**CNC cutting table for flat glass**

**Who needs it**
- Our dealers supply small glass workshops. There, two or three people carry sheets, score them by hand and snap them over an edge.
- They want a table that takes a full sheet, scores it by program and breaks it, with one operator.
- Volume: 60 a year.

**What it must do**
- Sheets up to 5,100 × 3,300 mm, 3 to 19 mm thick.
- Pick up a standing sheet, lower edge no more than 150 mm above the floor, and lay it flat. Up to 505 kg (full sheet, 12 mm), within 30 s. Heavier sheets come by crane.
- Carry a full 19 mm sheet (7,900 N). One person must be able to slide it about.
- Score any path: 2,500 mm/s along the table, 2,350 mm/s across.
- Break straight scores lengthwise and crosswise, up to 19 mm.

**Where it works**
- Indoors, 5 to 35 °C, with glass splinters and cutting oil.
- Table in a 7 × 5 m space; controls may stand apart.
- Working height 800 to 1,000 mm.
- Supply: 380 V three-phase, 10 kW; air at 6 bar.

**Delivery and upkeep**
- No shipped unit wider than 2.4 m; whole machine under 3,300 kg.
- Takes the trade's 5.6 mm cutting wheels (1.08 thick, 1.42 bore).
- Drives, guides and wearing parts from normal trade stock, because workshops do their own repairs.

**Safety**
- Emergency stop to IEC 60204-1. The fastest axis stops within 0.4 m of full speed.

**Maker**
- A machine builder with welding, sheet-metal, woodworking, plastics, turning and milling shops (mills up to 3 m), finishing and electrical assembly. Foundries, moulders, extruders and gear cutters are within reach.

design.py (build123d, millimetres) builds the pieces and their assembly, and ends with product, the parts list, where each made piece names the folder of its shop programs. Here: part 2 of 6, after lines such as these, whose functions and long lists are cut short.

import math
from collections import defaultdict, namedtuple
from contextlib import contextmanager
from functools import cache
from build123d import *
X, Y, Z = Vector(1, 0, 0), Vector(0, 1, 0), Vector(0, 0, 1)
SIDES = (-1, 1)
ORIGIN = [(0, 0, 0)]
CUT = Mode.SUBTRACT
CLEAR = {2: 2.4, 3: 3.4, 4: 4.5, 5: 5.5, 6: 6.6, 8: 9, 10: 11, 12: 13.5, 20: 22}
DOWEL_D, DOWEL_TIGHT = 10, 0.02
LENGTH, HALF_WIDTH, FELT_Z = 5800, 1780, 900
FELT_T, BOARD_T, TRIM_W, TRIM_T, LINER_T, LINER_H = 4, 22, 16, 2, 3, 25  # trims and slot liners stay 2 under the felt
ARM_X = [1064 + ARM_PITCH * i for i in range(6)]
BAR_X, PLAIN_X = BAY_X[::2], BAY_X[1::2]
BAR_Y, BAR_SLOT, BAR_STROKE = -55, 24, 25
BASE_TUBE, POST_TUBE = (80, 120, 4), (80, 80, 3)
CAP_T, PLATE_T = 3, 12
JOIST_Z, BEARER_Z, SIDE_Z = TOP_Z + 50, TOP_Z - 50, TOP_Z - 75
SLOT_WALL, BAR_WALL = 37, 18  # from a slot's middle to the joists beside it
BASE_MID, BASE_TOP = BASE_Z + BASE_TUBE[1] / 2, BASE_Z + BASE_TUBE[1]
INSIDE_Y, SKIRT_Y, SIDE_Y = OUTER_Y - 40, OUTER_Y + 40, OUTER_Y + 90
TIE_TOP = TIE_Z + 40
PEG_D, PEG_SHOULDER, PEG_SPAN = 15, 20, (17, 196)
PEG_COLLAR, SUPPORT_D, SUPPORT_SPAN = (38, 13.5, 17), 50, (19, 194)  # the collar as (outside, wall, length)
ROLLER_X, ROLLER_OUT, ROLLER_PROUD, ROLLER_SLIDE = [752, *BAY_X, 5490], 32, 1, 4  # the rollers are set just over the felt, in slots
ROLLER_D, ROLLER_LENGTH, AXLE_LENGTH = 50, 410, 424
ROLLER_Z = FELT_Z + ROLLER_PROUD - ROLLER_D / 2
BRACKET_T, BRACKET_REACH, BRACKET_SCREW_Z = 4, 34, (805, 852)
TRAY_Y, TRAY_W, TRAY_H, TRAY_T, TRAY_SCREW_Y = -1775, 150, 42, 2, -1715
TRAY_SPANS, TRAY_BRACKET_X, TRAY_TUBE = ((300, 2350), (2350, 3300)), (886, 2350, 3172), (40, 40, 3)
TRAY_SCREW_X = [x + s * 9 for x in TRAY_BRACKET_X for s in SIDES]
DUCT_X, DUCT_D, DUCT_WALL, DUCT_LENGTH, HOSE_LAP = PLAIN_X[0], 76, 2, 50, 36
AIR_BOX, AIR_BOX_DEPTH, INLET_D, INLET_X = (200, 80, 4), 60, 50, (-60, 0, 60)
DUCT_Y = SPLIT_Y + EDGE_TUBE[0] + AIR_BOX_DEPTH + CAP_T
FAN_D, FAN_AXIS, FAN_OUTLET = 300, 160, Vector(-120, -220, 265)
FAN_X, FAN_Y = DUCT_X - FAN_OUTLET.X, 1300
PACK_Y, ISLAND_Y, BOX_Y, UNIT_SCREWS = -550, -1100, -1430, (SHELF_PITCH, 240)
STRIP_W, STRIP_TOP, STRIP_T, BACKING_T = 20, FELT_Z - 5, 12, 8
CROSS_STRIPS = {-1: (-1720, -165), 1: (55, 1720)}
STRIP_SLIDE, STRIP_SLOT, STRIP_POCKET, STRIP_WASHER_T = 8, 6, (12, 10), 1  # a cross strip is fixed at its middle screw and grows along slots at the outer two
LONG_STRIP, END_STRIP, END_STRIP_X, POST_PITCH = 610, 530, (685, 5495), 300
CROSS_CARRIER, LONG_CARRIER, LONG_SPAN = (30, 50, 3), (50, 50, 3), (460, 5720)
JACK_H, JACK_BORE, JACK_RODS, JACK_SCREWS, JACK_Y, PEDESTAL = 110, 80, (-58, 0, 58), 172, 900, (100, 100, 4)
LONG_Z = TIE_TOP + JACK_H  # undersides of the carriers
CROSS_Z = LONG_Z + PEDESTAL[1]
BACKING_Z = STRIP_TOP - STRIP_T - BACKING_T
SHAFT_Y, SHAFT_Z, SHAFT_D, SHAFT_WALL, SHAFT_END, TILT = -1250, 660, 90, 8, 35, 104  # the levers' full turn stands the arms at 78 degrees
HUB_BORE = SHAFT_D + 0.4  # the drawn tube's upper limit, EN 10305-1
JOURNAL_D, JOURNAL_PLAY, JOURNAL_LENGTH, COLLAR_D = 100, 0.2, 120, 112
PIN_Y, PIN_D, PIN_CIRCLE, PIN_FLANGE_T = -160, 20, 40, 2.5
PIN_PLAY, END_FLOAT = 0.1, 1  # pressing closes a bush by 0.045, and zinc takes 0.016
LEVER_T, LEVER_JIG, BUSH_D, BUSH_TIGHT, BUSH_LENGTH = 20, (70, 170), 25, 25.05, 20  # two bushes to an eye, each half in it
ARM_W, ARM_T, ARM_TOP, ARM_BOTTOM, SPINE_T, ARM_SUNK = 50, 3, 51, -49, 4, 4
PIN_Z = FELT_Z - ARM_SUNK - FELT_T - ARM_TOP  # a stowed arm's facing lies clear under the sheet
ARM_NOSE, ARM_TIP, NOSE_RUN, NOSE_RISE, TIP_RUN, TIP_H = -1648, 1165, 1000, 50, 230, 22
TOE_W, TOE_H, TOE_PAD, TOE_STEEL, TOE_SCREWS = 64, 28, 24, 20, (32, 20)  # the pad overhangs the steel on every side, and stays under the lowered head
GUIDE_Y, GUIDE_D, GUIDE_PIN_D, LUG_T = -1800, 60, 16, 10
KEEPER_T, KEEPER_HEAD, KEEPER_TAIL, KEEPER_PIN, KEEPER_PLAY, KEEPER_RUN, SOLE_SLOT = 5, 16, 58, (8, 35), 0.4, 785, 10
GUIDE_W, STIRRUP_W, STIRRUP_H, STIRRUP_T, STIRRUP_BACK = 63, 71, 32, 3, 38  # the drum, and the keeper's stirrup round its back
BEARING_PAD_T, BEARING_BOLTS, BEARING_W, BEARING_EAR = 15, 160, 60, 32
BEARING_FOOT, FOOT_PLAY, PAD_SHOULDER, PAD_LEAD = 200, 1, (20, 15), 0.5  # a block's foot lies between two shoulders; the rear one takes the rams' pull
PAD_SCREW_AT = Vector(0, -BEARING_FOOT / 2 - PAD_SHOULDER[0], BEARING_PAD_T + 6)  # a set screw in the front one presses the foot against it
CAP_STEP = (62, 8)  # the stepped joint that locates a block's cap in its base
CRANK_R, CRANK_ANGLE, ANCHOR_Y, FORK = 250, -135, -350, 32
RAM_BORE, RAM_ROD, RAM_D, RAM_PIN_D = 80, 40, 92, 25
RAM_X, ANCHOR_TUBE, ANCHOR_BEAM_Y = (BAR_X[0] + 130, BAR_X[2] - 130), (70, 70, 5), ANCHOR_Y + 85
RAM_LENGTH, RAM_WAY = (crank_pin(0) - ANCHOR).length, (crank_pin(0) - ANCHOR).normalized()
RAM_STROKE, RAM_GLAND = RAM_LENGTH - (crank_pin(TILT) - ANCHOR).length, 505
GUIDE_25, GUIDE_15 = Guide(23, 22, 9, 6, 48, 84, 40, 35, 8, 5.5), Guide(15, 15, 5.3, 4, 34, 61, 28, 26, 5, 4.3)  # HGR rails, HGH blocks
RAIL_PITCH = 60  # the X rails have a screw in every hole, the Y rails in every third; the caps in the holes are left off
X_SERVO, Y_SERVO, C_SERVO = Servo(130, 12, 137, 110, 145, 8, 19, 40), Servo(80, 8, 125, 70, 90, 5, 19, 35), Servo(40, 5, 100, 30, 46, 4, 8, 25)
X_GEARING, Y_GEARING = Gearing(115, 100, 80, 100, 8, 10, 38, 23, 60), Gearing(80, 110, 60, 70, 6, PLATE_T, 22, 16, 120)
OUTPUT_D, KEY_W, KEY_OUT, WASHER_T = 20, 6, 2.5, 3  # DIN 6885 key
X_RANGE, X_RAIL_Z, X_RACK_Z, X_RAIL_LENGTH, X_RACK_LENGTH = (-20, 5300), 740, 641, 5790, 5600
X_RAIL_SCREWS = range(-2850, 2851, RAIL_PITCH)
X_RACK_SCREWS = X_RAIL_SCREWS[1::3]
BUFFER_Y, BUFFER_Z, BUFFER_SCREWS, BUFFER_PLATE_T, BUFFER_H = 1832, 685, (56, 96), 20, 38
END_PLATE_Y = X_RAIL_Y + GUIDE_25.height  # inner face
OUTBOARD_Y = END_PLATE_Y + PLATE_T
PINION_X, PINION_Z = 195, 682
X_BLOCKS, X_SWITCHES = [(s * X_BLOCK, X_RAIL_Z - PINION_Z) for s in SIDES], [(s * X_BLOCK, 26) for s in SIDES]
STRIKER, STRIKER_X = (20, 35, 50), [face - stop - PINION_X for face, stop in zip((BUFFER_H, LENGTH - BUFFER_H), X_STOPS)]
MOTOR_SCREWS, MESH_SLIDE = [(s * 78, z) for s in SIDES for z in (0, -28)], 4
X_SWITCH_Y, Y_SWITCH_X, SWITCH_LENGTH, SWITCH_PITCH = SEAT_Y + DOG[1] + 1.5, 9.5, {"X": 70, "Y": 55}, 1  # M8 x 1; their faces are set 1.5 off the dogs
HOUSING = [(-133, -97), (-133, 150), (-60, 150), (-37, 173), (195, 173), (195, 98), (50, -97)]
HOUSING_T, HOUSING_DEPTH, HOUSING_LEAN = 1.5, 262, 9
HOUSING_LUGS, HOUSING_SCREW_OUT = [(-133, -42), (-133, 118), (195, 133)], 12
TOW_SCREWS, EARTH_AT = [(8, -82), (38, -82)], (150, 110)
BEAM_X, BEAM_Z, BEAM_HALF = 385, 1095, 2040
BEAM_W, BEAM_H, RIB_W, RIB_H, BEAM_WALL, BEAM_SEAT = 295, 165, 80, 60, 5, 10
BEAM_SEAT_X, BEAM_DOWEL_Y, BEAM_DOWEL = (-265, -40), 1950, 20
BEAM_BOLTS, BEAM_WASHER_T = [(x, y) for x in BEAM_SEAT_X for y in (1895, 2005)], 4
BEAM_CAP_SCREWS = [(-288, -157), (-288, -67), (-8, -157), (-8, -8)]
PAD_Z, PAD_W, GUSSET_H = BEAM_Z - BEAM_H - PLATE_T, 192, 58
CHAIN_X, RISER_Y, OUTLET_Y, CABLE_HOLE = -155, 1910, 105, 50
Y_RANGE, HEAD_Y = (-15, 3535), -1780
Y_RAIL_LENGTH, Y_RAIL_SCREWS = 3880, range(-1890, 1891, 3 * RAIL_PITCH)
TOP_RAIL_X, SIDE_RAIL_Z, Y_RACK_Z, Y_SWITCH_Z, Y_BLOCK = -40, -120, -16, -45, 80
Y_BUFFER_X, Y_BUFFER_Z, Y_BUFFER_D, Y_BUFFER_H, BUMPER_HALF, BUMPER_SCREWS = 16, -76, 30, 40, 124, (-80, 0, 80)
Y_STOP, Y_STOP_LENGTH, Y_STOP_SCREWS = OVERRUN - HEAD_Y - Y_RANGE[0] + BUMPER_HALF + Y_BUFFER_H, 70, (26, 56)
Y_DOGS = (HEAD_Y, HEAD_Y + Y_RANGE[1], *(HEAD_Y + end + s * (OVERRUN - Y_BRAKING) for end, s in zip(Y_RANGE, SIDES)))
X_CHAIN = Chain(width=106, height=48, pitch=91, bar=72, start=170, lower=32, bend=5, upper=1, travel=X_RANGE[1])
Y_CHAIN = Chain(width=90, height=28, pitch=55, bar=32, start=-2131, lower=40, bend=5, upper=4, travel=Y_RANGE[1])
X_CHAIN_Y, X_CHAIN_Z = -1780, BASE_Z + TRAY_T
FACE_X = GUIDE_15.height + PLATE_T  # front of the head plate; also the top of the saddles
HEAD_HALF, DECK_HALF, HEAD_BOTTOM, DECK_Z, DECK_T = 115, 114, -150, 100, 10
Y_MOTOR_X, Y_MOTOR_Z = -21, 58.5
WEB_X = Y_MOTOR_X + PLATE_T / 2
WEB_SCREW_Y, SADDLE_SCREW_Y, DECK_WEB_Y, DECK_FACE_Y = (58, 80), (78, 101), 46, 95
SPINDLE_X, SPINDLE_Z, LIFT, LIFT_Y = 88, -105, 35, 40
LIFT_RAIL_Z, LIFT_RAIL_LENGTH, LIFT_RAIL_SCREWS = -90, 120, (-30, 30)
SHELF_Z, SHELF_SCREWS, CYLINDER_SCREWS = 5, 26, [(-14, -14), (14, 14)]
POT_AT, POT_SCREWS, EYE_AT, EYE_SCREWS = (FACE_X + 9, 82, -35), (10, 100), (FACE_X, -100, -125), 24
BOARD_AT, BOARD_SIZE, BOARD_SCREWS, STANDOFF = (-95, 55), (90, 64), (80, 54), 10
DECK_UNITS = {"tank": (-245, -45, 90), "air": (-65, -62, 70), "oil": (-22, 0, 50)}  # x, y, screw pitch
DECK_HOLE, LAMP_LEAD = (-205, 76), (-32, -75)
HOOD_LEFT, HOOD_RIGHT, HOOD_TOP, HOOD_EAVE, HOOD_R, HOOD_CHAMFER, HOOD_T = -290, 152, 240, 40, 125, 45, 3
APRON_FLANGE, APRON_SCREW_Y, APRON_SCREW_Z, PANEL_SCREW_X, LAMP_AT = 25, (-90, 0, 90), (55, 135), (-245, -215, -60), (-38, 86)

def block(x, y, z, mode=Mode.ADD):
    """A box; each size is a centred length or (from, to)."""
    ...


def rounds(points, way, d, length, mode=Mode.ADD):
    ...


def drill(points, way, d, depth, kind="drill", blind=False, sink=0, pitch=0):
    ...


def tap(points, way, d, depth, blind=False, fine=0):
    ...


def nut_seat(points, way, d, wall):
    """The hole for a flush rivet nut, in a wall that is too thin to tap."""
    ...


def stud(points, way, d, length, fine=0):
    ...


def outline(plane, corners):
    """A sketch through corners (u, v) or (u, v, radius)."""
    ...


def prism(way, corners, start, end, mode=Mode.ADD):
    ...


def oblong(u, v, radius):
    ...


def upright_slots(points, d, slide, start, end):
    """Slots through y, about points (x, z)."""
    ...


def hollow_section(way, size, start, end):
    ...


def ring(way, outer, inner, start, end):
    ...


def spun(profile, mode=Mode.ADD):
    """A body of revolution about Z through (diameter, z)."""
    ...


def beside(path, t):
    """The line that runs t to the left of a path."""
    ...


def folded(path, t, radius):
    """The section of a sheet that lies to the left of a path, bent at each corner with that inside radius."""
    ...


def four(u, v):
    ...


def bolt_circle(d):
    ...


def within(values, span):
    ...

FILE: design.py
def make_support_roller():
    with BuildPart() as p:
        ring(Z, SUPPORT_D, PEG_D + 0.05, *SUPPORT_SPAN)
        chamfer(p.edges().filter_by(GeomType.CIRCLE).sort_by(SortBy.RADIUS)[-2:], 3)
    return p.part


def make_right_roller_bracket():
    """z = 0 on the roller's axis."""
    ear, low = -ROLLER_OUT - 20, BRACKET_SCREW_Z[0] - 17 - ROLLER_Z
    with BuildPart() as p:
        prism(Z, folded([(BRACKET_REACH + 12, 0), (0, 0), (0, ear)], BRACKET_T, BRACKET_T), low, 20)
        prism(X, [(1, low), (1, 20), (ear, 20, 19), (ear, low, 40)], -1, 60, Mode.INTERSECT)
        upright_slots([(BRACKET_REACH, z - ROLLER_Z) for z in BRACKET_SCREW_Z], CLEAR[6], ROLLER_SLIDE, -BRACKET_T, 0)
        rounds([(0, -ROLLER_OUT, 0)], X, CLEAR[8], BRACKET_T, CUT)
    return p.part


def other_hand(piece, plane):
    with BuildPart() as p:
        add(piece)
        mirror(about=plane, mode=Mode.REPLACE)
    return p.part


def make_left_roller_bracket():
    return other_hand(make_right_roller_bracket(), Plane.YZ)


def make_edge_roller():
    with BuildPart() as p:
        ring(X, ROLLER_D, 15.05, -ROLLER_LENGTH / 2, ROLLER_LENGTH / 2)
        chamfer(p.edges().filter_by(GeomType.CIRCLE).sort_by(SortBy.RADIUS)[-2:], 3)
    return p.part


def make_edge_roller_axle():
    with BuildPart() as p:
        rounds([(-AXLE_LENGTH / 2, 0, 0)], X, 15, AXLE_LENGTH)
        for s in SIDES:
            rounds([(s * AXLE_LENGTH / 2, 0, 0)], X * -s, 20, (AXLE_LENGTH - ROLLER_LENGTH) / 2 - 0.2)
            tap([(s * AXLE_LENGTH / 2, 0, 0)], X * -s, 8, 16, blind=True)
    return p.part


def make_tray_bracket():
    with BuildPart() as p:
        hollow_section(Y, TRAY_TUBE, -TRAY_W / 2 - 20, -INSIDE_Y - TRAY_Y - 10)
        nut_seat([(s * 9, TRAY_SCREW_Y - TRAY_Y, 20) for s in SIDES], -Z, 6, 3)
    return p.part


def tray(span):
    with BuildPart() as p:
        prism(X, folded([(-TRAY_W / 2, TRAY_H), (-TRAY_W / 2, 0), (TRAY_W / 2, 0), (TRAY_W / 2, TRAY_H)], TRAY_T, 2), 0.5, span[1] - span[0] - 0.5)
        rounds([(x - span[0], TRAY_SCREW_Y - TRAY_Y, 0) for x in within(TRAY_SCREW_X, span)], Z, CLEAR[6], TRAY_T, CUT)
        for x in within(X_CHAIN.fixed, span):
            rounds([(x - span[0], X_CHAIN_Y - TRAY_Y + y, 0) for y in X_CHAIN.screws], Z, CLEAR[5], TRAY_T, CUT)
    return p.part


def make_long_tray():
    return tray(TRAY_SPANS[0])


def make_short_tray():
    return tray(TRAY_SPANS[1])


def chain_link(chain, end=False):
    """From its eyes at x = 0 to its pins a pitch further on."""
    half, r, mid = chain.width / 2, chain.height / 2, chain.pitch / 2
    with BuildPart() as p:
        for s in SIDES:
            for x, reach, y in ((0, chain.pitch - r - 1, half - 4.8), (chain.pitch, r + 1, half - 10)):
                rounds([(x, s * y, 0)], Y * s, chain.height, 4.8)
                block((x, reach), (s * y, s * (y + 4.8)), chain.height)
            block((r + 1, chain.pitch - r - 1), (s * (half - 11), s * half), chain.height)
            block((mid - chain.bar / 2, mid + chain.bar / 2), chain.width - 21, (s * (r - 3), s * r))
            rounds([(chain.pitch, s * (half - 6), 0)], Y * s, r / 2, 6)
        rounds([(0, -half, 0)], Y, r / 2 + 0.2, chain.width, CUT)
        if end:
            drill([(mid, y, r) for y in chain.screws], -Z, 5.2, chain.height)
    return p.part


def make_x_chain_link():
    return chain_link(X_CHAIN)


def make_x_chain_end():
    return chain_link(X_CHAIN, end=True)


def make_y_chain_link():
    return chain_link(Y_CHAIN)


def make_y_chain_end():
    return chain_link(Y_CHAIN, end=True)


def make_pedal():
    with BuildPart() as p:
        prism(Y, [(-85, 0), (85, 0), (85, 45, 10), (45, 95, 15), (-85, 95)], -55, 55)
        prism(Y, [(-86, 30), (10, 30, 8), (10, 72, 8), (-86, 88)], -55, 55, CUT)
        block((-85, 40), 104, (8, 91), CUT)
        prism(Y, [(-75, 8), (40, 8), (40, 40), (-75, 22)], -38, 38)
    return p.part


# ==== Fan, power pack, valves, terminal box


def unit_foot():
    block(UNIT_SCREWS[0] + 40, UNIT_SCREWS[1] + 30, (0, 6))
    drill([(x, y, 0) for x, y in four(*UNIT_SCREWS)], Z, CLEAR[8], 6)


def make_fan():
    """Low enough to slide out between base and side beam."""
    stages, z = (-330, -70), FAN_AXIS
    with BuildPart() as p:
        unit_foot()
        block((-60, 120), 140, (6, z - 50))
        rounds([(stages[1], 0, z)], X, 180, 300)
        block((-50, 50), (-135, -80), (z - 40, z + 40))
        rounds([(stages[0], 0, z)], X, FAN_D, stages[1] - stages[0])
        rounds([(stages[0], 0, z)], -X, 170, 40)
        rounds([FAN_OUTLET], Y, DUCT_D, -FAN_OUTLET.Y)
        rounds([(stages[0] + 3, 0, z)], X, FAN_D - 6, stages[1] - stages[0] - 6, CUT)
        rounds([FAN_OUTLET], Y, DUCT_D - 2 * DUCT_WALL, -FAN_OUTLET.Y, CUT)
        rounds([(stages[0] - 37, 0, z)], X, 164, 45, CUT)
        for y in range(-48, 49, 12):  # inlet guard
            block((stages[0] - 40, stages[0] - 37), (y - 4, y + 4), (z - 58, z + 58), CUT)
    return p.part


def make_air_box():
    with BuildPart() as p:
        hollow_section(Y, AIR_BOX, -AIR_BOX_DEPTH - CAP_T, -CAP_T)
    return p.part


def make_air_box_lid():
    with BuildPart() as p:
        prism(Y, oblong(*AIR_BOX[:2], 2 * AIR_BOX[2]), -CAP_T, 0)
        rounds(ORIGIN, -Y, DUCT_D - 2 * DUCT_WALL, CAP_T, CUT)
    return p.part


def make_duct():
    with BuildPart() as p:
        ring(Y, DUCT_D, DUCT_D - 2 * DUCT_WALL, 0, DUCT_LENGTH)
    return p.part


HOSE_ENDS = Vector(DUCT_X, DUCT_Y + DUCT_LENGTH - HOSE_LAP, BEARER_Z), Vector(FAN_X, FAN_Y + HOSE_LAP, BASE_TOP) + FAN_OUTLET


def make_air_hose():
    end, cuff = HOSE_ENDS[1] - HOSE_ENDS[0], Y * 110
    with BuildPart() as p:
        with BuildLine() as path:
            FilletPolyline((0, 0, 0), cuff, end - cuff, end, radius=300)
        with BuildSketch(Plane.XZ) as wall:
            Circle(DUCT_D / 2 + 5)
            Circle(DUCT_D / 2, mode=CUT)
        sweep(wall.sketch, path.line)
    return p.part


def make_hose_clip():
    with BuildPart() as p:
        ring(Y, DUCT_D + 12, DUCT_D + 10, -6, 6)
        rounds([(-14, 0, DUCT_D / 2 + 10)], X, 9, 28)
    return p.part


def make_power_pack():
    with BuildPart() as p:
        unit_foot()
        block(130, 100, (6, 190))
        rounds([(0, 50, 110)], Y, 175, 280)
        block(90, (120, 210), (190, 235))
        prism(Y, oblong(190, (15, 205), 30), -290, -50)
        rounds([(0, -220, 205)], Z, 45, 25)
    return p.part


def make_valve_island():
    with BuildPart() as p:
        unit_foot()
        block((-120, 20), 90, (6, 40))
        for x in range(-115, 0, 27):
            block((x, x + 22), 120, (40, 75))
        for y in (-35, 35):
            rounds([(85, y, 6)], Z, 50, 120)
        block((58, 112), 130, (100, 145))
        rounds([(85, -35, 145)], Z, 36, 40)
    return p.part


GLANDS = [(y, z) for z in (35, 70, 105) for y in range(-75, 76, 30)]
EARTH_STUD, SOCKET_Z = Vector(110, 115, 40), (50, 105)


def make_terminal_box():
    with BuildPart() as p:
        unit_foot()
        prism(Z, oblong(260, 200, 8), 6, 140)
        prism(Z, oblong(266, 206, 10), 140, 155)
        rounds([(-130, y, z) for y, z in GLANDS], -X, 22, 22)
        rounds([EARTH_STUD], -Y, 6, 15)
        for z in SOCKET_Z:  # two Han 24B sockets for the console's cables
            block((130, 160), 140, (z - 21, z + 21))
            block((140, 160), 112, (z - 17, z + 17), CUT)
    return p.part


# ==== Breaking bars


def make_pedestal():
    with BuildPart() as p:
        hollow_section(Y, PEDESTAL, -JACK_SCREWS / 2 - 20, JACK_SCREWS / 2 + 20)
        nut_seat([(0, s * JACK_SCREWS / 2, 50) for s in SIDES], -Z, 6, 4)
    return p.part


def make_bar_cylinder():
    with BuildPart() as p:
        block(JACK_BORE + 12, JACK_SCREWS + 20, (0, 10))
        prism(Z, oblong(JACK_BORE + 12, JACK_SCREWS - 22, 6), 10, JACK_H - 18)
        rounds([(0, 0, 25)], Z, JACK_BORE, 15 + BAR_STROKE, CUT)
        rounds([(0, y, 30) for y in JACK_RODS], Z, 20.1, JACK_H, CUT)
        drill([(0, s * JACK_SCREWS / 2, 0) for s in SIDES], Z, CLEAR[6], 10)
    return p.part


def make_bar_piston():
    with BuildPart() as p:
        rounds([(0, 0, 25)], Z, JACK_BORE - 0.1, 15)
        rounds([(0, y, 35) for y in JACK_RODS], Z, 20, JACK_H - 45)
        block(30, JACK_SCREWS - 26, (JACK_H - 16, JACK_H))
        tap([(0, 0, JACK_H)], -Z, 8, 16, blind=True)
    return p.part


def strip_screws(row):
    start, end = CROSS_STRIPS[row]
    return [start + 100, (start + end) / 2 - 100 * row, end - 100]


def make_cross_carrier():
    with BuildPart() as p:
        hollow_section(Y, CROSS_CARRIER, CROSS_STRIPS[-1][0], CROSS_STRIPS[1][1])
        drill([(0, s * JACK_Y, -25) for s in SIDES], Z, CLEAR[8], 3)
        drill([(0, s * JACK_Y, 25) for s in SIDES], -Z, 16, 3)
        nut_seat([(0, y, 25) for row in SIDES for y in strip_screws(row)], -Z, 5, 3)
    return p.part


def cross_strip(row):
    height = STRIP_TOP - CROSS_Z - CROSS_CARRIER[1]
    with BuildPart() as p:
        block(STRIP_W, CROSS_STRIPS[row], (-height, 0))
        drill([(0, strip_screws(row)[1], 0)], -Z, 5.8, height, sink=13.2)
        for width, depth in ((STRIP_SLOT, height), STRIP_POCKET):
            with BuildSketch(), Locations(*[(0, y) for y in strip_screws(row)[::2]]):
                SlotCenterToCenter(STRIP_SLIDE, width, rotation=90)
            extrude(amount=-depth, mode=CUT)
    return p.part


def make_front_cross_strip():
    return cross_strip(-1)


def make_rear_cross_strip():
    return cross_strip(1)


def make_long_carrier():
    with BuildPart() as p:
        hollow_section(X, LONG_CARRIER, 0, LONG_SPAN[1] - LONG_SPAN[0])
        drill([(x - LONG_SPAN[0], 0, -25) for x in BAR_X], Z, CLEAR[8], 3)
        drill([(x - LONG_SPAN[0], 0, 25) for x in BAR_X], -Z, 16, 3)
    return p.part


def make_bar_post():
    with BuildPart() as p:
        block(16, 16, (LONG_Z + LONG_CARRIER[1] - BACKING_Z, 0))
        tap(ORIGIN, -Z, 5, 14, blind=True)
    return p.part


def long_strip(length, thickness, sink):
    with BuildPart() as p:
        block(length, STRIP_W, (-thickness, 0))
        drill([(s * POST_PITCH / 2, 0, 0) for s in SIDES], -Z, CLEAR[5], thickness, sink=sink)
    return p.part


def make_long_strip():
    return long_strip(LONG_STRIP, STRIP_T, 13.2)


def make_end_strip():
    return long_strip(END_STRIP, STRIP_T, 13.2)


def make_strip_backing():
    return long_strip(END_STRIP, BACKING_T, 0)


# ==== Loading arms and their drive


def make_tilt_shaft():
    with BuildPart() as p:
        ring(X, SHAFT_D, SHAFT_D - 2 * SHAFT_WALL, -SHAFT_END, ARM_X[-1] - ARM_X[0] + SHAFT_END)
    return p.part


def make_shaft_cap():
    with BuildPart() as p:
        rounds(ORIGIN, Z, SHAFT_D - 4, CAP_T)
    return p.part


def link_plate(length, hub, eye, t):
    """A plate on the tilt shaft that tapers from its hub to an eye along +y."""
    lean = math.asin((hub - eye) / length)
    with BuildSketch(Plane.YZ) as sketch:
        with BuildLine():
            ends = [(y + r * math.sin(lean), s * r * math.cos(lean)) for y, r, s in ((0, hub, 1), (0, hub, -1), (length, eye, -1), (length, eye, 1))]
            ThreePointArc(ends[0], (-hub, 0), ends[1])
            Line(ends[1], ends[2])
            ThreePointArc(ends[2], (length + eye, 0), ends[3])
            Line(ends[3], ends[0])
        make_face()
        Circle(HUB_BORE / 2, mode=CUT)
    extrude(sketch.sketch, t / 2, both=True)


LEVER_R, LEVER_ANGLE = math.hypot(PIN_Y - SHAFT_Y, PIN_Z - SHAFT_Z), math.degrees(math.atan2(PIN_Z - SHAFT_Z, PIN_Y - SHAFT_Y))


def make_lever():
    """The six eyes are drilled and reamed in line after welding, so that the arms lie level."""
    with BuildPart() as p:
        link_plate(LEVER_R, 68, 28, LEVER_T)
        prism(X, [(-20, 60), (70, 105, 60), (340, 54)], -LEVER_T / 2, LEVER_T / 2)  # flared root
        drill([(-LEVER_T / 2, y, 0) for y in LEVER_JIG], X, CLEAR[8], LEVER_T)  # for the mill and the welding jig
        drill([(-LEVER_T / 2, LEVER_R, 0)], X, BUSH_D, LEVER_T, "ream")
    return p.part


def make_crank():
    with BuildPart() as p:
        link_plate(CRANK_R, 70, 32, PLATE_T)
        drill([(-PLATE_T / 2, CRANK_R, 0)], X, RAM_PIN_D, PLATE_T, "ream")
    return p.part


COLLAR_Z = (BEARING_W + END_FLOAT) / 2
JOURNAL = [(JOURNAL_D - 2, JOURNAL_LENGTH / 2), (JOURNAL_D - JOURNAL_PLAY, JOURNAL_LENGTH / 2 - 1), (JOURNAL_D - JOURNAL_PLAY, -COLLAR_Z), (COLLAR_D, -COLLAR_Z), (COLLAR_D, -JOURNAL_LENGTH / 2)]


def make_journal():  # a turned sleeve, welded at its ends, well off the running face
    with BuildPart() as p:
        spun([(HUB_BORE, JOURNAL_LENGTH / 2), *JOURNAL, (HUB_BORE, -JOURNAL_LENGTH / 2)])
    return p.part


def make_lever_bush():
    half, tight = BUSH_LENGTH / 2, BUSH_TIGHT
    with BuildPart() as p:
        spun([(PIN_D, -half), (tight - 1, -half), (tight, 0.5 - half), (tight, half - 1), (tight - 1, half), (PIN_D, half)])
    return p.part


def make_bearing_pad():
    top = BEARING_PAD_T + PAD_SHOULDER[1]
    with BuildPart() as p:
        block(BEARING_W, BEARING_FOOT + 2 * PAD_SHOULDER[0], (0, top))
        block(BEARING_W, (-BEARING_FOOT / 2 - FOOT_PLAY, BEARING_FOOT / 2), (BEARING_PAD_T, top), CUT)
        chamfer(p.edges().filter_by(Axis.X).group_by(Axis.Z)[-1].sort_by(Axis.Y)[1:3], PAD_LEAD)
        tap([(0, s * BEARING_BOLTS / 2, BEARING_PAD_T) for s in SIDES], -Z, 12, BEARING_PAD_T)
        tap([PAD_SCREW_AT], Y, 8, PAD_SHOULDER[0] - FOOT_PLAY)
    return p.part


def plummer_half(corners):
    with BuildPart() as p:
        prism(X, corners, -BEARING_W / 2, BEARING_W / 2)
        rounds([(-BEARING_W / 2, 0, 0)], X, JOURNAL_D, BEARING_W, CUT)
        drill([(0, s * BEARING_BOLTS / 2, -70) for s in SIDES], Z, CLEAR[12], 140)
    return p.part


def make_plummer_base():
    foot = TIE_TOP + BEARING_PAD_T - SHAFT_Z
    half = [(BEARING_FOOT / 2, foot), (BEARING_FOOT / 2, foot + PAD_SHOULDER[1]), (96, CAP_STEP[1]), CAP_STEP, (CAP_STEP[0], 0)]
    return plummer_half(half + [(-y, z) for y, z in half[::-1]])


def make_plummer_cap():
    half = [(CAP_STEP[0], 0), CAP_STEP, (96, CAP_STEP[1]), (96, BEARING_EAR, 5), (62, BEARING_EAR), (35, 66, 30)]
    return plummer_half(half + [(-y, *rest) for y, *rest in half[::-1]])


def make_anchor_beam():  # from tie to tie, so that a ram's pull goes into them lengthwise
    half = (BAR_X[1] - BAR_X[0] - POST_TUBE[0]) / 2
    with BuildPart() as p:
        hollow_section(X, ANCHOR_TUBE, -half, half)
    return p.part


def make_anchor_lug():
    with BuildPart() as p:
        prism(X, [(50, -25), (50, 25), (-32, 32, 28), (-32, -32, 28)], -PLATE_T / 2, PLATE_T / 2)
        drill([(-PLATE_T / 2, 0, 0)], X, RAM_PIN_D, PLATE_T, "ream")
    return p.part


def ram_eye():
    ring(X, 64, RAM_PIN_D, 0.5 - FORK / 2, FORK / 2 - 0.5)


def make_ram_barrel():
    with BuildPart() as p:
        ram_eye()
        block(FORK - 1, 50, (15, 45))
        rounds([(0, 0, 42)], Z, RAM_D, RAM_GLAND - 2)
        block(50, (-80, -35), (60, 130))  # counterbalance valve on both ports, as the load goes over centre
        rounds([(0, 0, RAM_GLAND)], -Z, RAM_BORE, RAM_STROKE + 40, CUT)
        rounds([(0, 0, RAM_GLAND)], Z, RAM_ROD + 0.1, 40, CUT)
    return p.part


def make_ram_rod():
    with BuildPart() as p:
        ram_eye()
        block(FORK - 1, RAM_ROD, (-45, -15))
        rounds([(0, 0, -85)], -Z, RAM_ROD, RAM_LENGTH - RAM_GLAND - 85)
        rounds([(0, 0, -40)], -Z, 30, 45)
        rounds([(0, 0, RAM_GLAND - RAM_LENGTH)], -Z, RAM_BORE - 0.1, 40)
    return p.part


CLIP_GROOVE = (12, 1.35, 14.9)  # DIN 6799 size 12: groove, its width, the land on both sides of it


def clip_pin(d, shank, grip):
    """z = 0 under the head; washers lie on the land between shank and grip."""
    groove, width, land = CLIP_GROOVE
    body = [(0, -8), (d + 8, -8), (d + 8, 0), (d - PIN_PLAY, 0), (d - PIN_PLAY, shank - 0.4), (land, shank)]
    tip = [(land, 0.2), (groove, 0.2), (groove, 0.2 + width), (land, 0.2 + width), (land, 4.5), (land - 1, 5), (0, 5)]
    with BuildPart() as p:
        spun(body + [(size, grip + z) for size, z in tip])
    return p.part


RAM_FORK, GUIDE_FORK = FORK + 2 * PLATE_T, 2 * (SLOT_WALL + LUG_T)  # over the lugs
RAM_PIN, GUIDE_PIN = (RAM_PIN_D, RAM_FORK - 0.5, RAM_FORK + WASHER_T + END_FLOAT), (GUIDE_PIN_D, GUIDE_FORK + END_FLOAT, GUIDE_FORK + END_FLOAT)


def make_ram_pin():
    return clip_pin(*RAM_PIN)


def make_guide_pin():
    return clip_pin(*GUIDE_PIN)


def make_guide_lug():
    """A pair is reamed in line while its two welded top frames are trial-fitted on the base."""
    back = -HALF_WIDTH - GUIDE_Y
    with BuildPart() as p:
        prism(X, [(back, -30), (back, 30), (-24, 26, 20), (-24, -30, 12)], -LUG_T / 2, LUG_T / 2)
        drill([(-LUG_T / 2, 0, 0)], X, GUIDE_PIN_D, LUG_T, "ream")
    return p.part


def make_guide_roller():
    with BuildPart() as p:
        ring(Z, GUIDE_D, GUIDE_PIN_D, -GUIDE_W / 2, GUIDE_W / 2)
    return p.part


OVER_SOLE, UNDER_SOLE = GUIDE_D / 2 + ARM_T + KEEPER_PLAY + KEEPER_PIN[0] / 2, GUIDE_D / 2 - KEEPER_PLAY - KEEPER_PIN[0] / 2
KEEPER_PINS = [(KEEPER_HEAD, OVER_SOLE), (KEEPER_TAIL, OVER_SOLE), (KEEPER_TAIL, UNDER_SOLE)]


def make_keeper_stirrup():
    """Swings on the guide pin at both ends of the roller, and carries the keeper behind it"""
    half, r = STIRRUP_W / 2, STIRRUP_H / 2
    with BuildPart() as p:
        prism(Z, folded([(half, -r - 1), (half, STIRRUP_BACK), (-half, STIRRUP_BACK), (-half, -r - 1)], STIRRUP_T, STIRRUP_T), -r - 1, r + 1)
        prism(X, [(-r, -r, 14), (STIRRUP_BACK + 1, -r), (STIRRUP_BACK + 1, r), (-r, r, 14)], -STIRRUP_W, STIRRUP_W, Mode.INTERSECT)
        drill([(-half, 0, 0)], X, GUIDE_PIN_D, STIRRUP_W, "ream")
    return p.part


def make_keeper():
    """Reaches up between the soles, behind the roller. Its first cross pin holds the nose on the roller wherever the sheet lies;
    the other two turn it with the arm"""
    x, top, foot, back, front = -KEEPER_T / 2, OVER_SOLE + 10, STIRRUP_H / 2 - 4, KEEPER_TAIL + 10, KEEPER_HEAD - 10
    with BuildPart() as p:
        prism(X, [(STIRRUP_BACK, -foot), (STIRRUP_BACK + 14, -foot, 8), (back, UNDER_SOLE - 8, 8), (back, top, 8), (front, top, 8), (front, GUIDE_D / 2 + 3, 3), (STIRRUP_BACK, 21, 4)], x, -x)
        drill([(x, y, z) for y, z in KEEPER_PINS], X, KEEPER_PIN[0] - DOWEL_TIGHT, KEEPER_T, "ream")
    return p.part


def make_arm_spine():
    """The arm is welded up from flats and four plates, as its channel is too deep for the brake"""
    with BuildPart() as p:
        block(ARM_W, (ARM_NOSE - TOE_STEEL, ARM_TIP), (ARM_TOP - SPINE_T, ARM_TOP))
        drill([(x, ARM_NOSE + y, ARM_TOP) for x, y in four(*TOE_SCREWS)], -Z, CLEAR[5], SPINE_T)
    return p.part


def make_arm_nose():
    with BuildPart() as p:
        prism(X, [(0, ARM_TOP - SPINE_T), (0, ARM_BOTTOM + NOSE_RISE), (NOSE_RUN, ARM_BOTTOM), (NOSE_RUN, ARM_TOP - SPINE_T)], -ARM_T / 2, ARM_T / 2)
    return p.part


def make_arm_tail():
    start, top = ARM_NOSE + NOSE_RUN, ARM_TOP - SPINE_T
    with BuildPart() as p:
        prism(X, [(start, top), (start, ARM_BOTTOM), (ARM_TIP - TIP_RUN, ARM_BOTTOM), (ARM_TIP, top - TIP_H, 4), (ARM_TIP, top)], -ARM_T / 2, ARM_T / 2)
        drill([(-ARM_T / 2, 0, 0)], X, PIN_D, ARM_T, "ream")
        tap([(-ARM_T / 2, y, z) for y, z in bolt_circle(PIN_CIRCLE)], X, 3, ARM_T)
    return p.part


def make_arm_sole():
    """Two to an arm, welded on with a spacer between them that leaves the keeper's slot."""
    with BuildPart() as p:
        block((ARM_W - SOLE_SLOT) / 2, (1, NOSE_RUN - 20), (-ARM_T, 0))
    return p.part


def make_arm_foot():  # under the spine's end
    with BuildPart() as p:
        block(ARM_W - 2 * ARM_T, 2 * TOE_STEEL, (-SPINE_T - PLATE_T, -SPINE_T))
        tap([(x, y, -SPINE_T) for x, y in four(*TOE_SCREWS)], -Z, 5, PLATE_T)
    return p.part


def make_foot_pad():
    with BuildPart() as p:
        prism(X, [(-TOE_PAD, 0), (TOE_PAD, 0), (TOE_PAD, TOE_H - 2), (TOE_PAD - 2, TOE_H), (5 - TOE_PAD, TOE_H), (-TOE_PAD, TOE_H - 10)], -TOE_W / 2, TOE_W / 2)
        drill([(x, y, TOE_H) for x, y in four(*TOE_SCREWS)], -Z, CLEAR[5], TOE_H, sink=15.2)
    return p.part


def make_arm_facing():
    with BuildPart() as p:
        block(ARM_W, (ARM_NOSE + TOE_PAD + 1, ARM_TIP), (ARM_TOP, ARM_TOP + FELT_T))
    return p.part


def make_arm_pin():
    with BuildPart() as p:
        spun([(0, -PIN_FLANGE_T), (52, -PIN_FLANGE_T), (52, 0), (PIN_D - PIN_PLAY, 0), (PIN_D - PIN_PLAY, ARM_W + 1), (PIN_D - 2, ARM_W + 2), (0, ARM_W + 2)])
        drill([(x, y, -PIN_FLANGE_T) for x, y in bolt_circle(PIN_CIRCLE)], Z, CLEAR[3], PIN_FLANGE_T, sink=6.75)
    return p.part

# ==== Bought guides and drives


def rail(guide, length, screws):
    """Along x, standing on z = 0."""
    w, h = guide.rail_w / 2, guide.rail_h
    half = [(w, 0), (w, 0.3 * h), (w - 2, 0.4 * h), (w - 2, 0.6 * h), (w, 0.7 * h), (w, h)]
    holes = [(x, 0, h) for x in range(screws[0] - RAIL_PITCH, length // 2, RAIL_PITCH) if x > -length / 2]
    with BuildPart() as p:
        prism(X, half + [(-y, z) for y, z in half[::-1]], -length / 2, length / 2)
        drill(holes, -Z, CLEAR[guide.screw], h)
        rounds(holes, -Z, 1.75 * guide.screw + 0.5, guide.sink, CUT)
    return p.part


def runner(guide):
    w, h = guide.rail_w / 2 + 0.03, guide.rail_h
    half = [(w, 0), (w, 0.3 * h), (w - 2, 0.4 * h), (w - 2, 0.6 * h), (w, 0.7 * h), (w, h + 0.3)]
    with BuildPart() as p:
        block(0.7 * guide.length, guide.width, (guide.gap, guide.height))
        block(guide.length, guide.width - 1, (guide.gap, guide.height - 2))  # ball returns and wipers
        prism(X, half + [(-y, z) for y, z in half[::-1]], -guide.length, guide.length, CUT)
        tap([(x, y, guide.height) for x, y in four(guide.holes, guide.holes)], -Z, guide.screw, guide.thread, blind=True)
    return p.part


def make_x_rail():
    return rail(GUIDE_25, X_RAIL_LENGTH, X_RAIL_SCREWS)


def make_x_block():
    return runner(GUIDE_25)


def make_y_rail():
    return rail(GUIDE_15, Y_RAIL_LENGTH, Y_RAIL_SCREWS)


def make_y_block():
    return runner(GUIDE_15)


def make_lift_rail():
    return rail(GUIDE_15, LIFT_RAIL_LENGTH, LIFT_RAIL_SCREWS)


def make_lift_block():
    return runner(GUIDE_15)


def rack(length, width, heights, screws, d):
    """Along x, its back on y = 0 and its screws on z = 0; drawn without teeth, up to the pitch line"""
    with BuildPart() as p:
        block(length, (-width, 0), heights)
        drill([(x, -width, 0) for x in screws], Y, CLEAR[d], width)
        rounds([(x, -width, 0) for x in screws], Y, 1.75 * d + 0.5, d + 1, CUT)
    return p.part


def make_x_rack():
    return rack(X_RACK_LENGTH, 24, (-11, PINION_Z - X_GEARING.pinion / 2 - X_RACK_Z), X_RACK_SCREWS, 6)


def make_y_rack():
    return rack(Y_RAIL_LENGTH, 17, (-9, Y_MOTOR_Z - Y_GEARING.pinion / 2 - Y_RACK_Z), Y_RAIL_SCREWS, 4)


def pinion(gearing):
    with BuildPart() as p:
        ring(Z, gearing.pinion - 0.6, OUTPUT_D, 0, gearing.face)
        block((0, OUTPUT_D / 2 + KEY_OUT + 0.3), KEY_W, (0, gearing.face), CUT)
    return p.part


def make_x_pinion():
    return pinion(X_GEARING)


def make_y_pinion():
    return pinion(Y_GEARING)


def make_pinion_washer():
    with BuildPart() as p:
        ring(Z, 30, CLEAR[6], 0, WASHER_T)
    return p.part


def reducer_housing(gearing, servo):
    """The output points along +z from the mounting face at z = 0."""
    back = -gearing.length
    with BuildPart() as p:
        rounds(ORIGIN, -Z, gearing.body, gearing.length - 25)
        prism(Z, oblong(servo.flange, servo.flange, 6), back, back + 25)
        rounds(ORIGIN, Z, gearing.pilot - 0.03, 3)
        rounds([(0, 0, 3)], -Z, 25.05, 30, CUT)
        rounds([(0, 0, -25)], -Z, 0.7 * gearing.body, 25.4, CUT)
        rounds([(0, 0, -50)], -Z, 36.05, gearing.length, CUT)
        rounds([(0, 0, back + 20)], Z, 44, 6.4, CUT)
        rounds([(0, 0, back)], Z, servo.pilot, 4, CUT)
        tap([(x, y, 0) for x, y in bolt_circle(gearing.circle)], -Z, gearing.screw, 16, blind=True)
        tap([(x, y, back) for x, y in bolt_circle(servo.circle)], Z, servo.screw, 16, blind=True)
    return p.part


def reducer_carrier(gearing):
    tip = gearing.shoulder + gearing.face - 0.5
    with BuildPart() as p:
        spun([(0, -50.2), (0.7 * gearing.body - 2, -50.2), (0.7 * gearing.body - 2, -25.2), (25, -25.2), (25, gearing.shoulder), (OUTPUT_D - 0.02, gearing.shoulder), (OUTPUT_D - 0.02, tip), (0, tip)])
        block((5, OUTPUT_D / 2 + KEY_OUT), KEY_W - 0.02, (gearing.shoulder + 1, tip - 1))
        tap([(0, 0, tip)], -Z, 6, 16, blind=True)
    return p.part


def reducer_sun(gearing, servo):
    back = -gearing.length
    with BuildPart() as p:
        rounds([(0, 0, -50.3)], -Z, 36, gearing.length - 58)
        rounds([(0, 0, back + 20.2)], Z, 42, 6)
        rounds([(0, 0, back)], Z, servo.shaft, servo.reach + 1, CUT)
    return p.part


def plug_depth(servo):
    return 0.75 * servo.length - 12


def servo_case(servo):
    """The shaft points along +z from the flange at z = 0; the socket is on the +x side."""
    half, flat = servo.flange / 2, (servo.circle / 2 - servo.screw - 0.5) * math.sqrt(2) - servo.flange / 2
    stator = 0.75 * servo.length
    with BuildPart() as p:
        prism(Z, oblong(servo.flange, servo.flange, 3), -servo.ear, 0)
        prism(Z, [(half, -flat), (half, flat), (flat, half), (-flat, half), (-half, flat), (-half, -flat), (-flat, -half), (flat, -half)], -stator, -servo.ear)
        rounds([(0, 0, -stator)], -Z, 0.85 * servo.flange, servo.length - stator)  # encoder
        rounds([(half - 1, 0, -plug_depth(servo))], X, min(1.8 * flat, 22), 13)
        rounds(ORIGIN, Z, servo.pilot - 0.03, 2.5)
        rounds([(0, 0, 2.5)], -Z, servo.shaft + 0.05, stator + 12, CUT)
        rounds([(0, 0, -15)], -Z, half + 1, stator - 25, CUT)
        drill([(x, y, 0) for x, y in bolt_circle(servo.circle)], -Z, CLEAR[servo.screw], servo.ear)
    return p.part


def servo_rotor(servo):
    stator = 0.75 * servo.length
    with BuildPart() as p:
        rounds([(0, 0, servo.reach)], -Z, servo.shaft, servo.reach + stator + 8)
        rounds([(0, 0, -15.2)], -Z, servo.flange / 2, stator - 25.4)
    return p.part


def make_x_reducer():
    return reducer_housing(X_GEARING, X_SERVO)


def make_x_reducer_carrier():
    return reducer_carrier(X_GEARING)


def make_x_reducer_sun():
    return reducer_sun(X_GEARING, X_SERVO)


def make_x_servo():
    return servo_case(X_SERVO)


def make_x_rotor():
    return servo_rotor(X_SERVO)


def make_y_reducer():
    return reducer_housing(Y_GEARING, Y_SERVO)


def make_y_reducer_carrier():
    return reducer_carrier(Y_GEARING)


def make_y_reducer_sun():
    return reducer_sun(Y_GEARING, Y_SERVO)


def make_y_servo():
    return servo_case(Y_SERVO)


def make_y_rotor():
    return servo_rotor(Y_SERVO)


def make_c_servo():
    return servo_case(C_SERVO)


def make_c_rotor():
    return servo_rotor(C_SERVO)


def proximity_switch(axis):  # senses at z = 0
    with BuildPart() as p:
        stud(ORIGIN, Z, 8, SWITCH_LENGTH[axis], fine=SWITCH_PITCH)
    return p.part


def make_x_switch():
    return proximity_switch("X")


def make_y_switch():
    return proximity_switch("Y")


# ==== Bridge


def make_end_plate():
    """About the pinion's axis; the same plate serves both ends of the bridge."""
    left, top, y = BEAM_X - BEAM_W - PINION_X, PAD_Z - PINION_Z, -PLATE_T / 2
    tip, mid = STRIKER_X[1] - 2, BUFFER_Z - PINION_Z
    horn = [(HOUSING[4][0], mid + 45, 10), (tip, mid + 30, 4), (tip, mid - 30, 4), (98, mid - 35, 10)]  # reaches the far buffer
    with BuildPart() as p:
        prism(Y, [HOUSING[0], HOUSING[1], (left, HOUSING[1][1], 6), (left, top), (HOUSING[4][0], top), *horn, HOUSING[6]], y, -y)
        prism(Y, oblong(92, 92, 8), y, -y, CUT)  # clears the reducer's screws
        tap([(x, y, z) for x, z in MOTOR_SCREWS], Y, 8, PLATE_T)
        drill([(x + u, y, z + v) for x, z in X_BLOCKS for u, v in four(GUIDE_25.holes, GUIDE_25.holes)], Y, CLEAR[6], PLATE_T)
        drill([(x, y, z) for x, z in TOW_SCREWS], Y, CLEAR[6], PLATE_T)
        tap([(x, y, z) for x, z in X_SWITCHES], Y, 8, PLATE_T, fine=SWITCH_PITCH)
        tap([(EARTH_AT[0], y, EARTH_AT[1])], Y, 6, PLATE_T)
    return p.part


def make_motor_plate():  # carries an X reducer, and slides in its slots to set the pinion's mesh
    half, y = [(50, -60, 8), (90, -41, 8), (90, 13, 6), (66, 13, 4), (58, 60, 8)], -X_GEARING.plate / 2
    with BuildPart() as p:
        prism(Y, half + [(-x, z, r) for x, z, r in half[::-1]], y, -y)
        rounds([(0, y, 0)], Y, X_GEARING.pilot, X_GEARING.plate, CUT)
        upright_slots(MOTOR_SCREWS, CLEAR[8], MESH_SLIDE, y, -y)
        drill([(x, y, z) for x, z in bolt_circle(X_GEARING.circle)], Y, CLEAR[8], X_GEARING.plate)
    return p.part


def make_beam_pad():
    """For the rear end, y = 0 on the end plate's inner face; turned over for the front."""
    with BuildPart() as p:
        block((-BEAM_W, 0), (0, PAD_W), PLATE_T)
        rounds([(CHAIN_X, RISER_Y - END_PLATE_Y, -PLATE_T / 2)], Z, CABLE_HOLE + 15, PLATE_T, CUT)
        drill([(x, y - END_PLATE_Y, -PLATE_T / 2) for x, y in BEAM_BOLTS], Z, 13, PLATE_T)  # 2.5 each way, to set the span and square the bridge
        drill([(x, BEAM_DOWEL_Y - END_PLATE_Y, -PLATE_T / 2) for x in BEAM_SEAT_X], Z, DOWEL_D - DOWEL_TIGHT, PLATE_T, "ream")  # with the beam, once it is square; the joint's faces are left bare
    return p.part


def make_pad_gusset():
    with BuildPart() as p:
        block(8, PAD_W - PLATE_T, (-GUSSET_H, 0))
    return p.part


def make_striker():  # meets a buffer squarely
    with BuildPart() as p:
        block(*STRIKER)
    return p.part


def make_housing_lug():
    with BuildPart() as p:
        block((0, 16), 2 * HOUSING_SCREW_OUT, 24)
        tap(ORIGIN, X, 5, 16)
    return p.part


def face_plane(side):
    """The leaning outer face of an end housing, from the end plate's outer face."""
    return Pos(0, side * HOUSING_DEPTH, 0) * Rot(-side * HOUSING_LEAN, 0, 0)


def housing_band(path, lugs, notch):
    """Part of the rear housing's wall, with a notch for the cables."""
    lean = math.tan(math.radians(HOUSING_LEAN))
    with BuildPart() as p:
        prism(Y, folded(path, HOUSING_T, 2), 0.5, 2 * HOUSING_DEPTH)
        prism(X, [(0, -200), (HOUSING_DEPTH - 200 * lean, -200), (HOUSING_DEPTH + 200 * lean, 200), (0, 200)], -200, 200, Mode.INTERSECT)
        rounds([(x - 5, HOUSING_SCREW_OUT, z) for x, z in lugs], X, 6, 10, CUT)
        extrude(outline(notch, oblong(100, (-20, RISER_Y - OUTBOARD_Y + 30), 10)), 5, both=True, mode=CUT)
    return p.part


def make_rear_housing_top():
    (x0, z0), (x1, z1), riser = HOUSING[0], HOUSING[4], BEAM_X + CHAIN_X - PINION_X
    return housing_band([(x0, z0 - HOUSING_T), *HOUSING[1:4], (x1 + HOUSING_T, z1)], HOUSING_LUGS[:2], Plane((riser + 15, 0, z1), X, Z))


def make_rear_housing_bottom():
    high, low = [Vector(x, 0, z) for x, z in HOUSING[5:]]
    return housing_band([*HOUSING[4:], HOUSING[0]], HOUSING_LUGS[2:], Plane((high + low) / 2, high - low, (high - low).cross(Y)))


def make_front_housing_top():
    return other_hand(make_rear_housing_top(), Plane.XZ)


def make_front_housing_bottom():
    return other_hand(make_rear_housing_bottom(), Plane.XZ)


def make_housing_face():
    rim = beside([HOUSING[-1], *HOUSING, HOUSING[0]], HOUSING_T)[1:-1]
    with BuildPart() as p:
        prism(Y, [(x, z / math.cos(math.radians(HOUSING_LEAN)), 3) for x, z in rim], -HOUSING_T / 2, HOUSING_T / 2)
        with BuildSketch(Plane.XZ):
            with Locations(*[(x, -62) for x in range(-85, 0, 20)]):
                SlotOverall(38, 4, rotation=55)
        extrude(amount=HOUSING_T, both=True, mode=CUT)
    return p.part


TOW_Z = X_CHAIN_Z + X_CHAIN.rise + X_CHAIN.height - PINION_Z  # top of the X chain's upper run


def make_tow_bracket():
    mid = X_CHAIN.moving - PINION_X
    with BuildPart() as p:
        prism(X, folded([(0, -70), (0, TOW_Z), (125, TOW_Z)], BRACKET_T, BRACKET_T), -8, mid + 30)
        prism(Y, [(-8, -70, 5), (mid + 30, -70, 60), (mid + 30, TOW_Z - 1), (mid - 25, TOW_Z - 1), (mid - 25, TOW_Z + 25, 20), (-8, -95, 5)], -1, 130, Mode.INTERSECT)
        rounds([(x, 0, z) for x, z in TOW_SCREWS], Y, CLEAR[6], BRACKET_T, CUT)
        drill([(mid, X_CHAIN_Y + END_PLATE_Y + y, TOW_Z) for y in X_CHAIN.screws], Z, CLEAR[5], BRACKET_T)
    return p.part


def make_beam():
    wall, seat, floor = BEAM_WALL, BEAM_SEAT, -BEAM_H
    cells = [
        oblong((wall - BEAM_W, -225), (floor + seat, -RIB_H - wall), 20),
        oblong((-220, -RIB_W), (floor + wall, -RIB_H - wall), 6),
        oblong((wall - RIB_W, -seat), (floor + seat, -seat), 12),
    ]
    with BuildPart() as p:
        prism(Y, [(-BEAM_W, floor, 2), (0, floor, 2), (0, 0, 1), (-RIB_W, 0, 4), (-RIB_W, -RIB_H, 4), (-BEAM_W, -RIB_H, 3)], -BEAM_HALF, BEAM_HALF)
        for cell in cells:
            prism(Y, cell, -BEAM_HALF, BEAM_HALF, CUT)
        tap([(TOP_RAIL_X, y, 0) for y in Y_RAIL_SCREWS], -Z, 4, seat)
        tap([(0, y, z) for y in Y_RAIL_SCREWS for z in (SIDE_RAIL_Z, Y_RACK_Z)], -X, 4, seat + 4)
        tap([(0, y, Y_SWITCH_Z) for y in Y_DOGS], -X, 8, seat)
        tap([(0, s * (Y_STOP + y), Y_BUFFER_Z) for s in SIDES for y in Y_STOP_SCREWS], -X, 8, seat)
        drill([(x, s * BEAM_DOWEL_Y, floor) for x in BEAM_SEAT_X for s in SIDES], Z, DOWEL_D - DOWEL_TIGHT, seat, "ream")
        tap([(x, s * y, floor) for x, y in BEAM_BOLTS for s in SIDES], Z, 8, seat)
        nut_seat([(CHAIN_X + x, y, -RIB_H) for x in Y_CHAIN.screws for y in Y_CHAIN.fixed], -Z, 5, wall)
        drill([(CHAIN_X, s * RISER_Y, floor) for s in SIDES], Z, CABLE_HOLE, wall)
        drill([(CHAIN_X, OUTLET_Y, -RIB_H)], -Z, CABLE_HOLE, wall)
        for s in SIDES:
            tap([(x, s * BEAM_HALF, z) for x, z in BEAM_CAP_SCREWS], Y * -s, 5, 12, blind=True)
    return p.part


def make_beam_cap():
    low = PAD_Z - GUSSET_H - BEAM_Z
    with BuildPart() as p:
        prism(Y, [(-BEAM_W - 2, low, 4), (2, low, 4), (2, 8, 12), (-RIB_W - 2, 8, 12), (-RIB_W - 2, -RIB_H, 8), (-BEAM_W - 2, -RIB_H, 6)], -CAP_T / 2, CAP_T / 2)
        rounds([(x, -CAP_T, z) for x, z in BEAM_CAP_SCREWS], Y, CLEAR[5], 2 * CAP_T, CUT)
    return p.part


# ==== Carriage

BLOCK_15 = four(GUIDE_15.holes, GUIDE_15.holes)
BACK_X, SADDLE_Z, DECK_TOP = FACE_X - PLATE_T, FACE_X - PLATE_T / 2, DECK_Z + DECK_T
DECK_MID = DECK_Z + DECK_T / 2


def make_saddle():
    """Lies on a top block; turned over for the other one."""
    z = -PLATE_T / 2
    with BuildPart() as p:
        prism(Z, [(-62, 48, 3), (-6, 48, 3), (-6, 68, 6), (BACK_X, 68), (BACK_X, 111), (-62, 111, 3)], z, -z)
        drill([(TOP_RAIL_X + x, Y_BLOCK + y, z) for x, y in BLOCK_15], Z, CLEAR[4], PLATE_T)
        drill([(WEB_X, y, z) for y in WEB_SCREW_Y], Z, CLEAR[5], PLATE_T)
        tap([(BACK_X, y, 0) for y in SADDLE_SCREW_Y], -X, 5, 15, blind=True)
    return p.part


def make_motor_web():
    """About the Y motor's axis."""
    foot, top = FACE_X - Y_MOTOR_Z, DECK_Z - Y_MOTOR_Z
    half = [(40, -42, 6), (43, foot, 4.5), (90, foot), (90, foot + 24, 6), (60, top, 6)]
    with BuildPart() as p:
        prism(X, half + [(-c[0], *c[1:]) for c in half[::-1]], 0, PLATE_T)
        rounds(ORIGIN, X, Y_GEARING.pilot, PLATE_T, CUT)
        drill([(0, y, z) for y, z in bolt_circle(Y_GEARING.circle)], X, 6.4, PLATE_T)
        tap([(PLATE_T / 2, s * y, foot) for y in WEB_SCREW_Y for s in SIDES], Z, 5, 15, blind=True)
        tap([(PLATE_T / 2, s * DECK_WEB_Y, top) for s in SIDES], -Z, 5, 12, blind=True)
    return p.part


SIDE_BLOCK_SCREWS = [(s * Y_BLOCK + y, SIDE_RAIL_Z + z) for s in SIDES for y, z in BLOCK_15]
SADDLE_SCREWS = [(s * y, SADDLE_Z) for s in SIDES for y in SADDLE_SCREW_Y]
DECK_SCREWS = [(s * DECK_FACE_Y, DECK_MID) for s in SIDES]
SHELF_BOLTS = [(LIFT_Y + s * SHELF_SCREWS / 2, SHELF_Z + PLATE_T / 2) for s in SIDES]
POT_BOLTS = [(POT_AT[1], POT_AT[2] + z) for z in POT_SCREWS]
EYE_BOLTS = [(EYE_AT[1], EYE_AT[2] + s * EYE_SCREWS / 2) for s in SIDES]


def make_head_plate():
    with BuildPart() as p:
        prism(X, oblong(2 * HEAD_HALF, (HEAD_BOTTOM, DECK_TOP + 3), 4), BACK_X, FACE_X)
        drill([(FACE_X, y, z) for y, z in SIDE_BLOCK_SCREWS], -X, CLEAR[4], PLATE_T, sink=9)
        drill([(FACE_X, y, z) for y, z in SADDLE_SCREWS + DECK_SCREWS], -X, CLEAR[5], PLATE_T, sink=11.2)
        drill([(FACE_X, y, z) for y, z in SHELF_BOLTS], -X, CLEAR[5], PLATE_T)
        tap([(FACE_X, LIFT_Y, LIFT_RAIL_Z + z) for z in LIFT_RAIL_SCREWS], -X, 4, PLATE_T)
        tap([(FACE_X, y, z) for y, z in POT_BOLTS + EYE_BOLTS], -X, 3, PLATE_T)
        tap([(FACE_X, 0, Y_SWITCH_Z)], -X, 8, PLATE_T, fine=SWITCH_PITCH)
        drill([(FACE_X, y, Y_BUFFER_Z) for y in BUMPER_SCREWS], -X, CLEAR[6], PLATE_T, sink=13.5)
    return p.part


def make_bumper():
    """On the back of the head plate; it meets the Y buffers while the blocks are well on their rails."""
    with BuildPart() as p:
        block((-25, 0), 2 * BUMPER_HALF, Y_BUFFER_D)
        tap([(0, y, 0) for y in BUMPER_SCREWS], -X, 6, 16, blind=True)
    return p.part


def unit_screws(name):
    x, y, pitch = DECK_UNITS[name]
    return [(x, y + s * pitch / 2) for s in SIDES]


def make_deck():
    tongue = HOOD_LEFT + HOOD_T
    half = [(-3, 50, 5), (BACK_X, 50), (BACK_X, DECK_HALF), (tongue + APRON_FLANGE, DECK_HALF), (tongue + APRON_FLANGE, DECK_HALF - 10, 5), (tongue, DECK_HALF - 10)]
    with BuildPart() as p:
        prism(Z, half + [(c[0], -c[1], *c[2:]) for c in half[::-1]], 0, DECK_T)
        rounds([DECK_HOLE], Z, 50, DECK_T, CUT)
        drill([(*LAMP_LEAD, DECK_T)], -Z, 10, DECK_T, sink=12)
        drill([(WEB_X, s * DECK_WEB_Y, DECK_T) for s in SIDES], -Z, CLEAR[5], DECK_T)
        tap([(BACK_X, y, DECK_T / 2) for y, z in DECK_SCREWS], -X, 5, 15, blind=True)
        tap([(tongue, y, DECK_T / 2) for y in APRON_SCREW_Y], X, 4, 10, blind=True)
        for s in SIDES:
            tap([(x, s * DECK_HALF, DECK_T / 2) for x in PANEL_SCREW_X], Y * -s, 4, 10, blind=True)
        tap([(x, y, DECK_T) for name in DECK_UNITS for x, y in unit_screws(name)], -Z, 4, DECK_T)
        tap([(BOARD_AT[0] + x, BOARD_AT[1] + y, DECK_T) for x, y in four(*BOARD_SCREWS)], -Z, 3, DECK_T)
        tap([(CHAIN_X + x, Y_CHAIN.moving - HEAD_Y, DECK_T) for x in Y_CHAIN.screws], -Z, 5, DECK_T)
    return p.part


def deck_foot(name, width):
    pitch = DECK_UNITS[name][2]
    block(width, pitch + 12, (0, 3))
    drill([(0, s * pitch / 2, 0) for s in SIDES], Z, CLEAR[4], 3)


def make_oil_tank():
    with BuildPart() as p:
        deck_foot("tank", 40)
        prism(Z, oblong(56, 74, 10), 3, 72)
        rounds([(8, 0, 72)], Z, 28, 12)
        prism(Z, oblong(52, 70, 8), 5, 70, CUT)
    return p.part
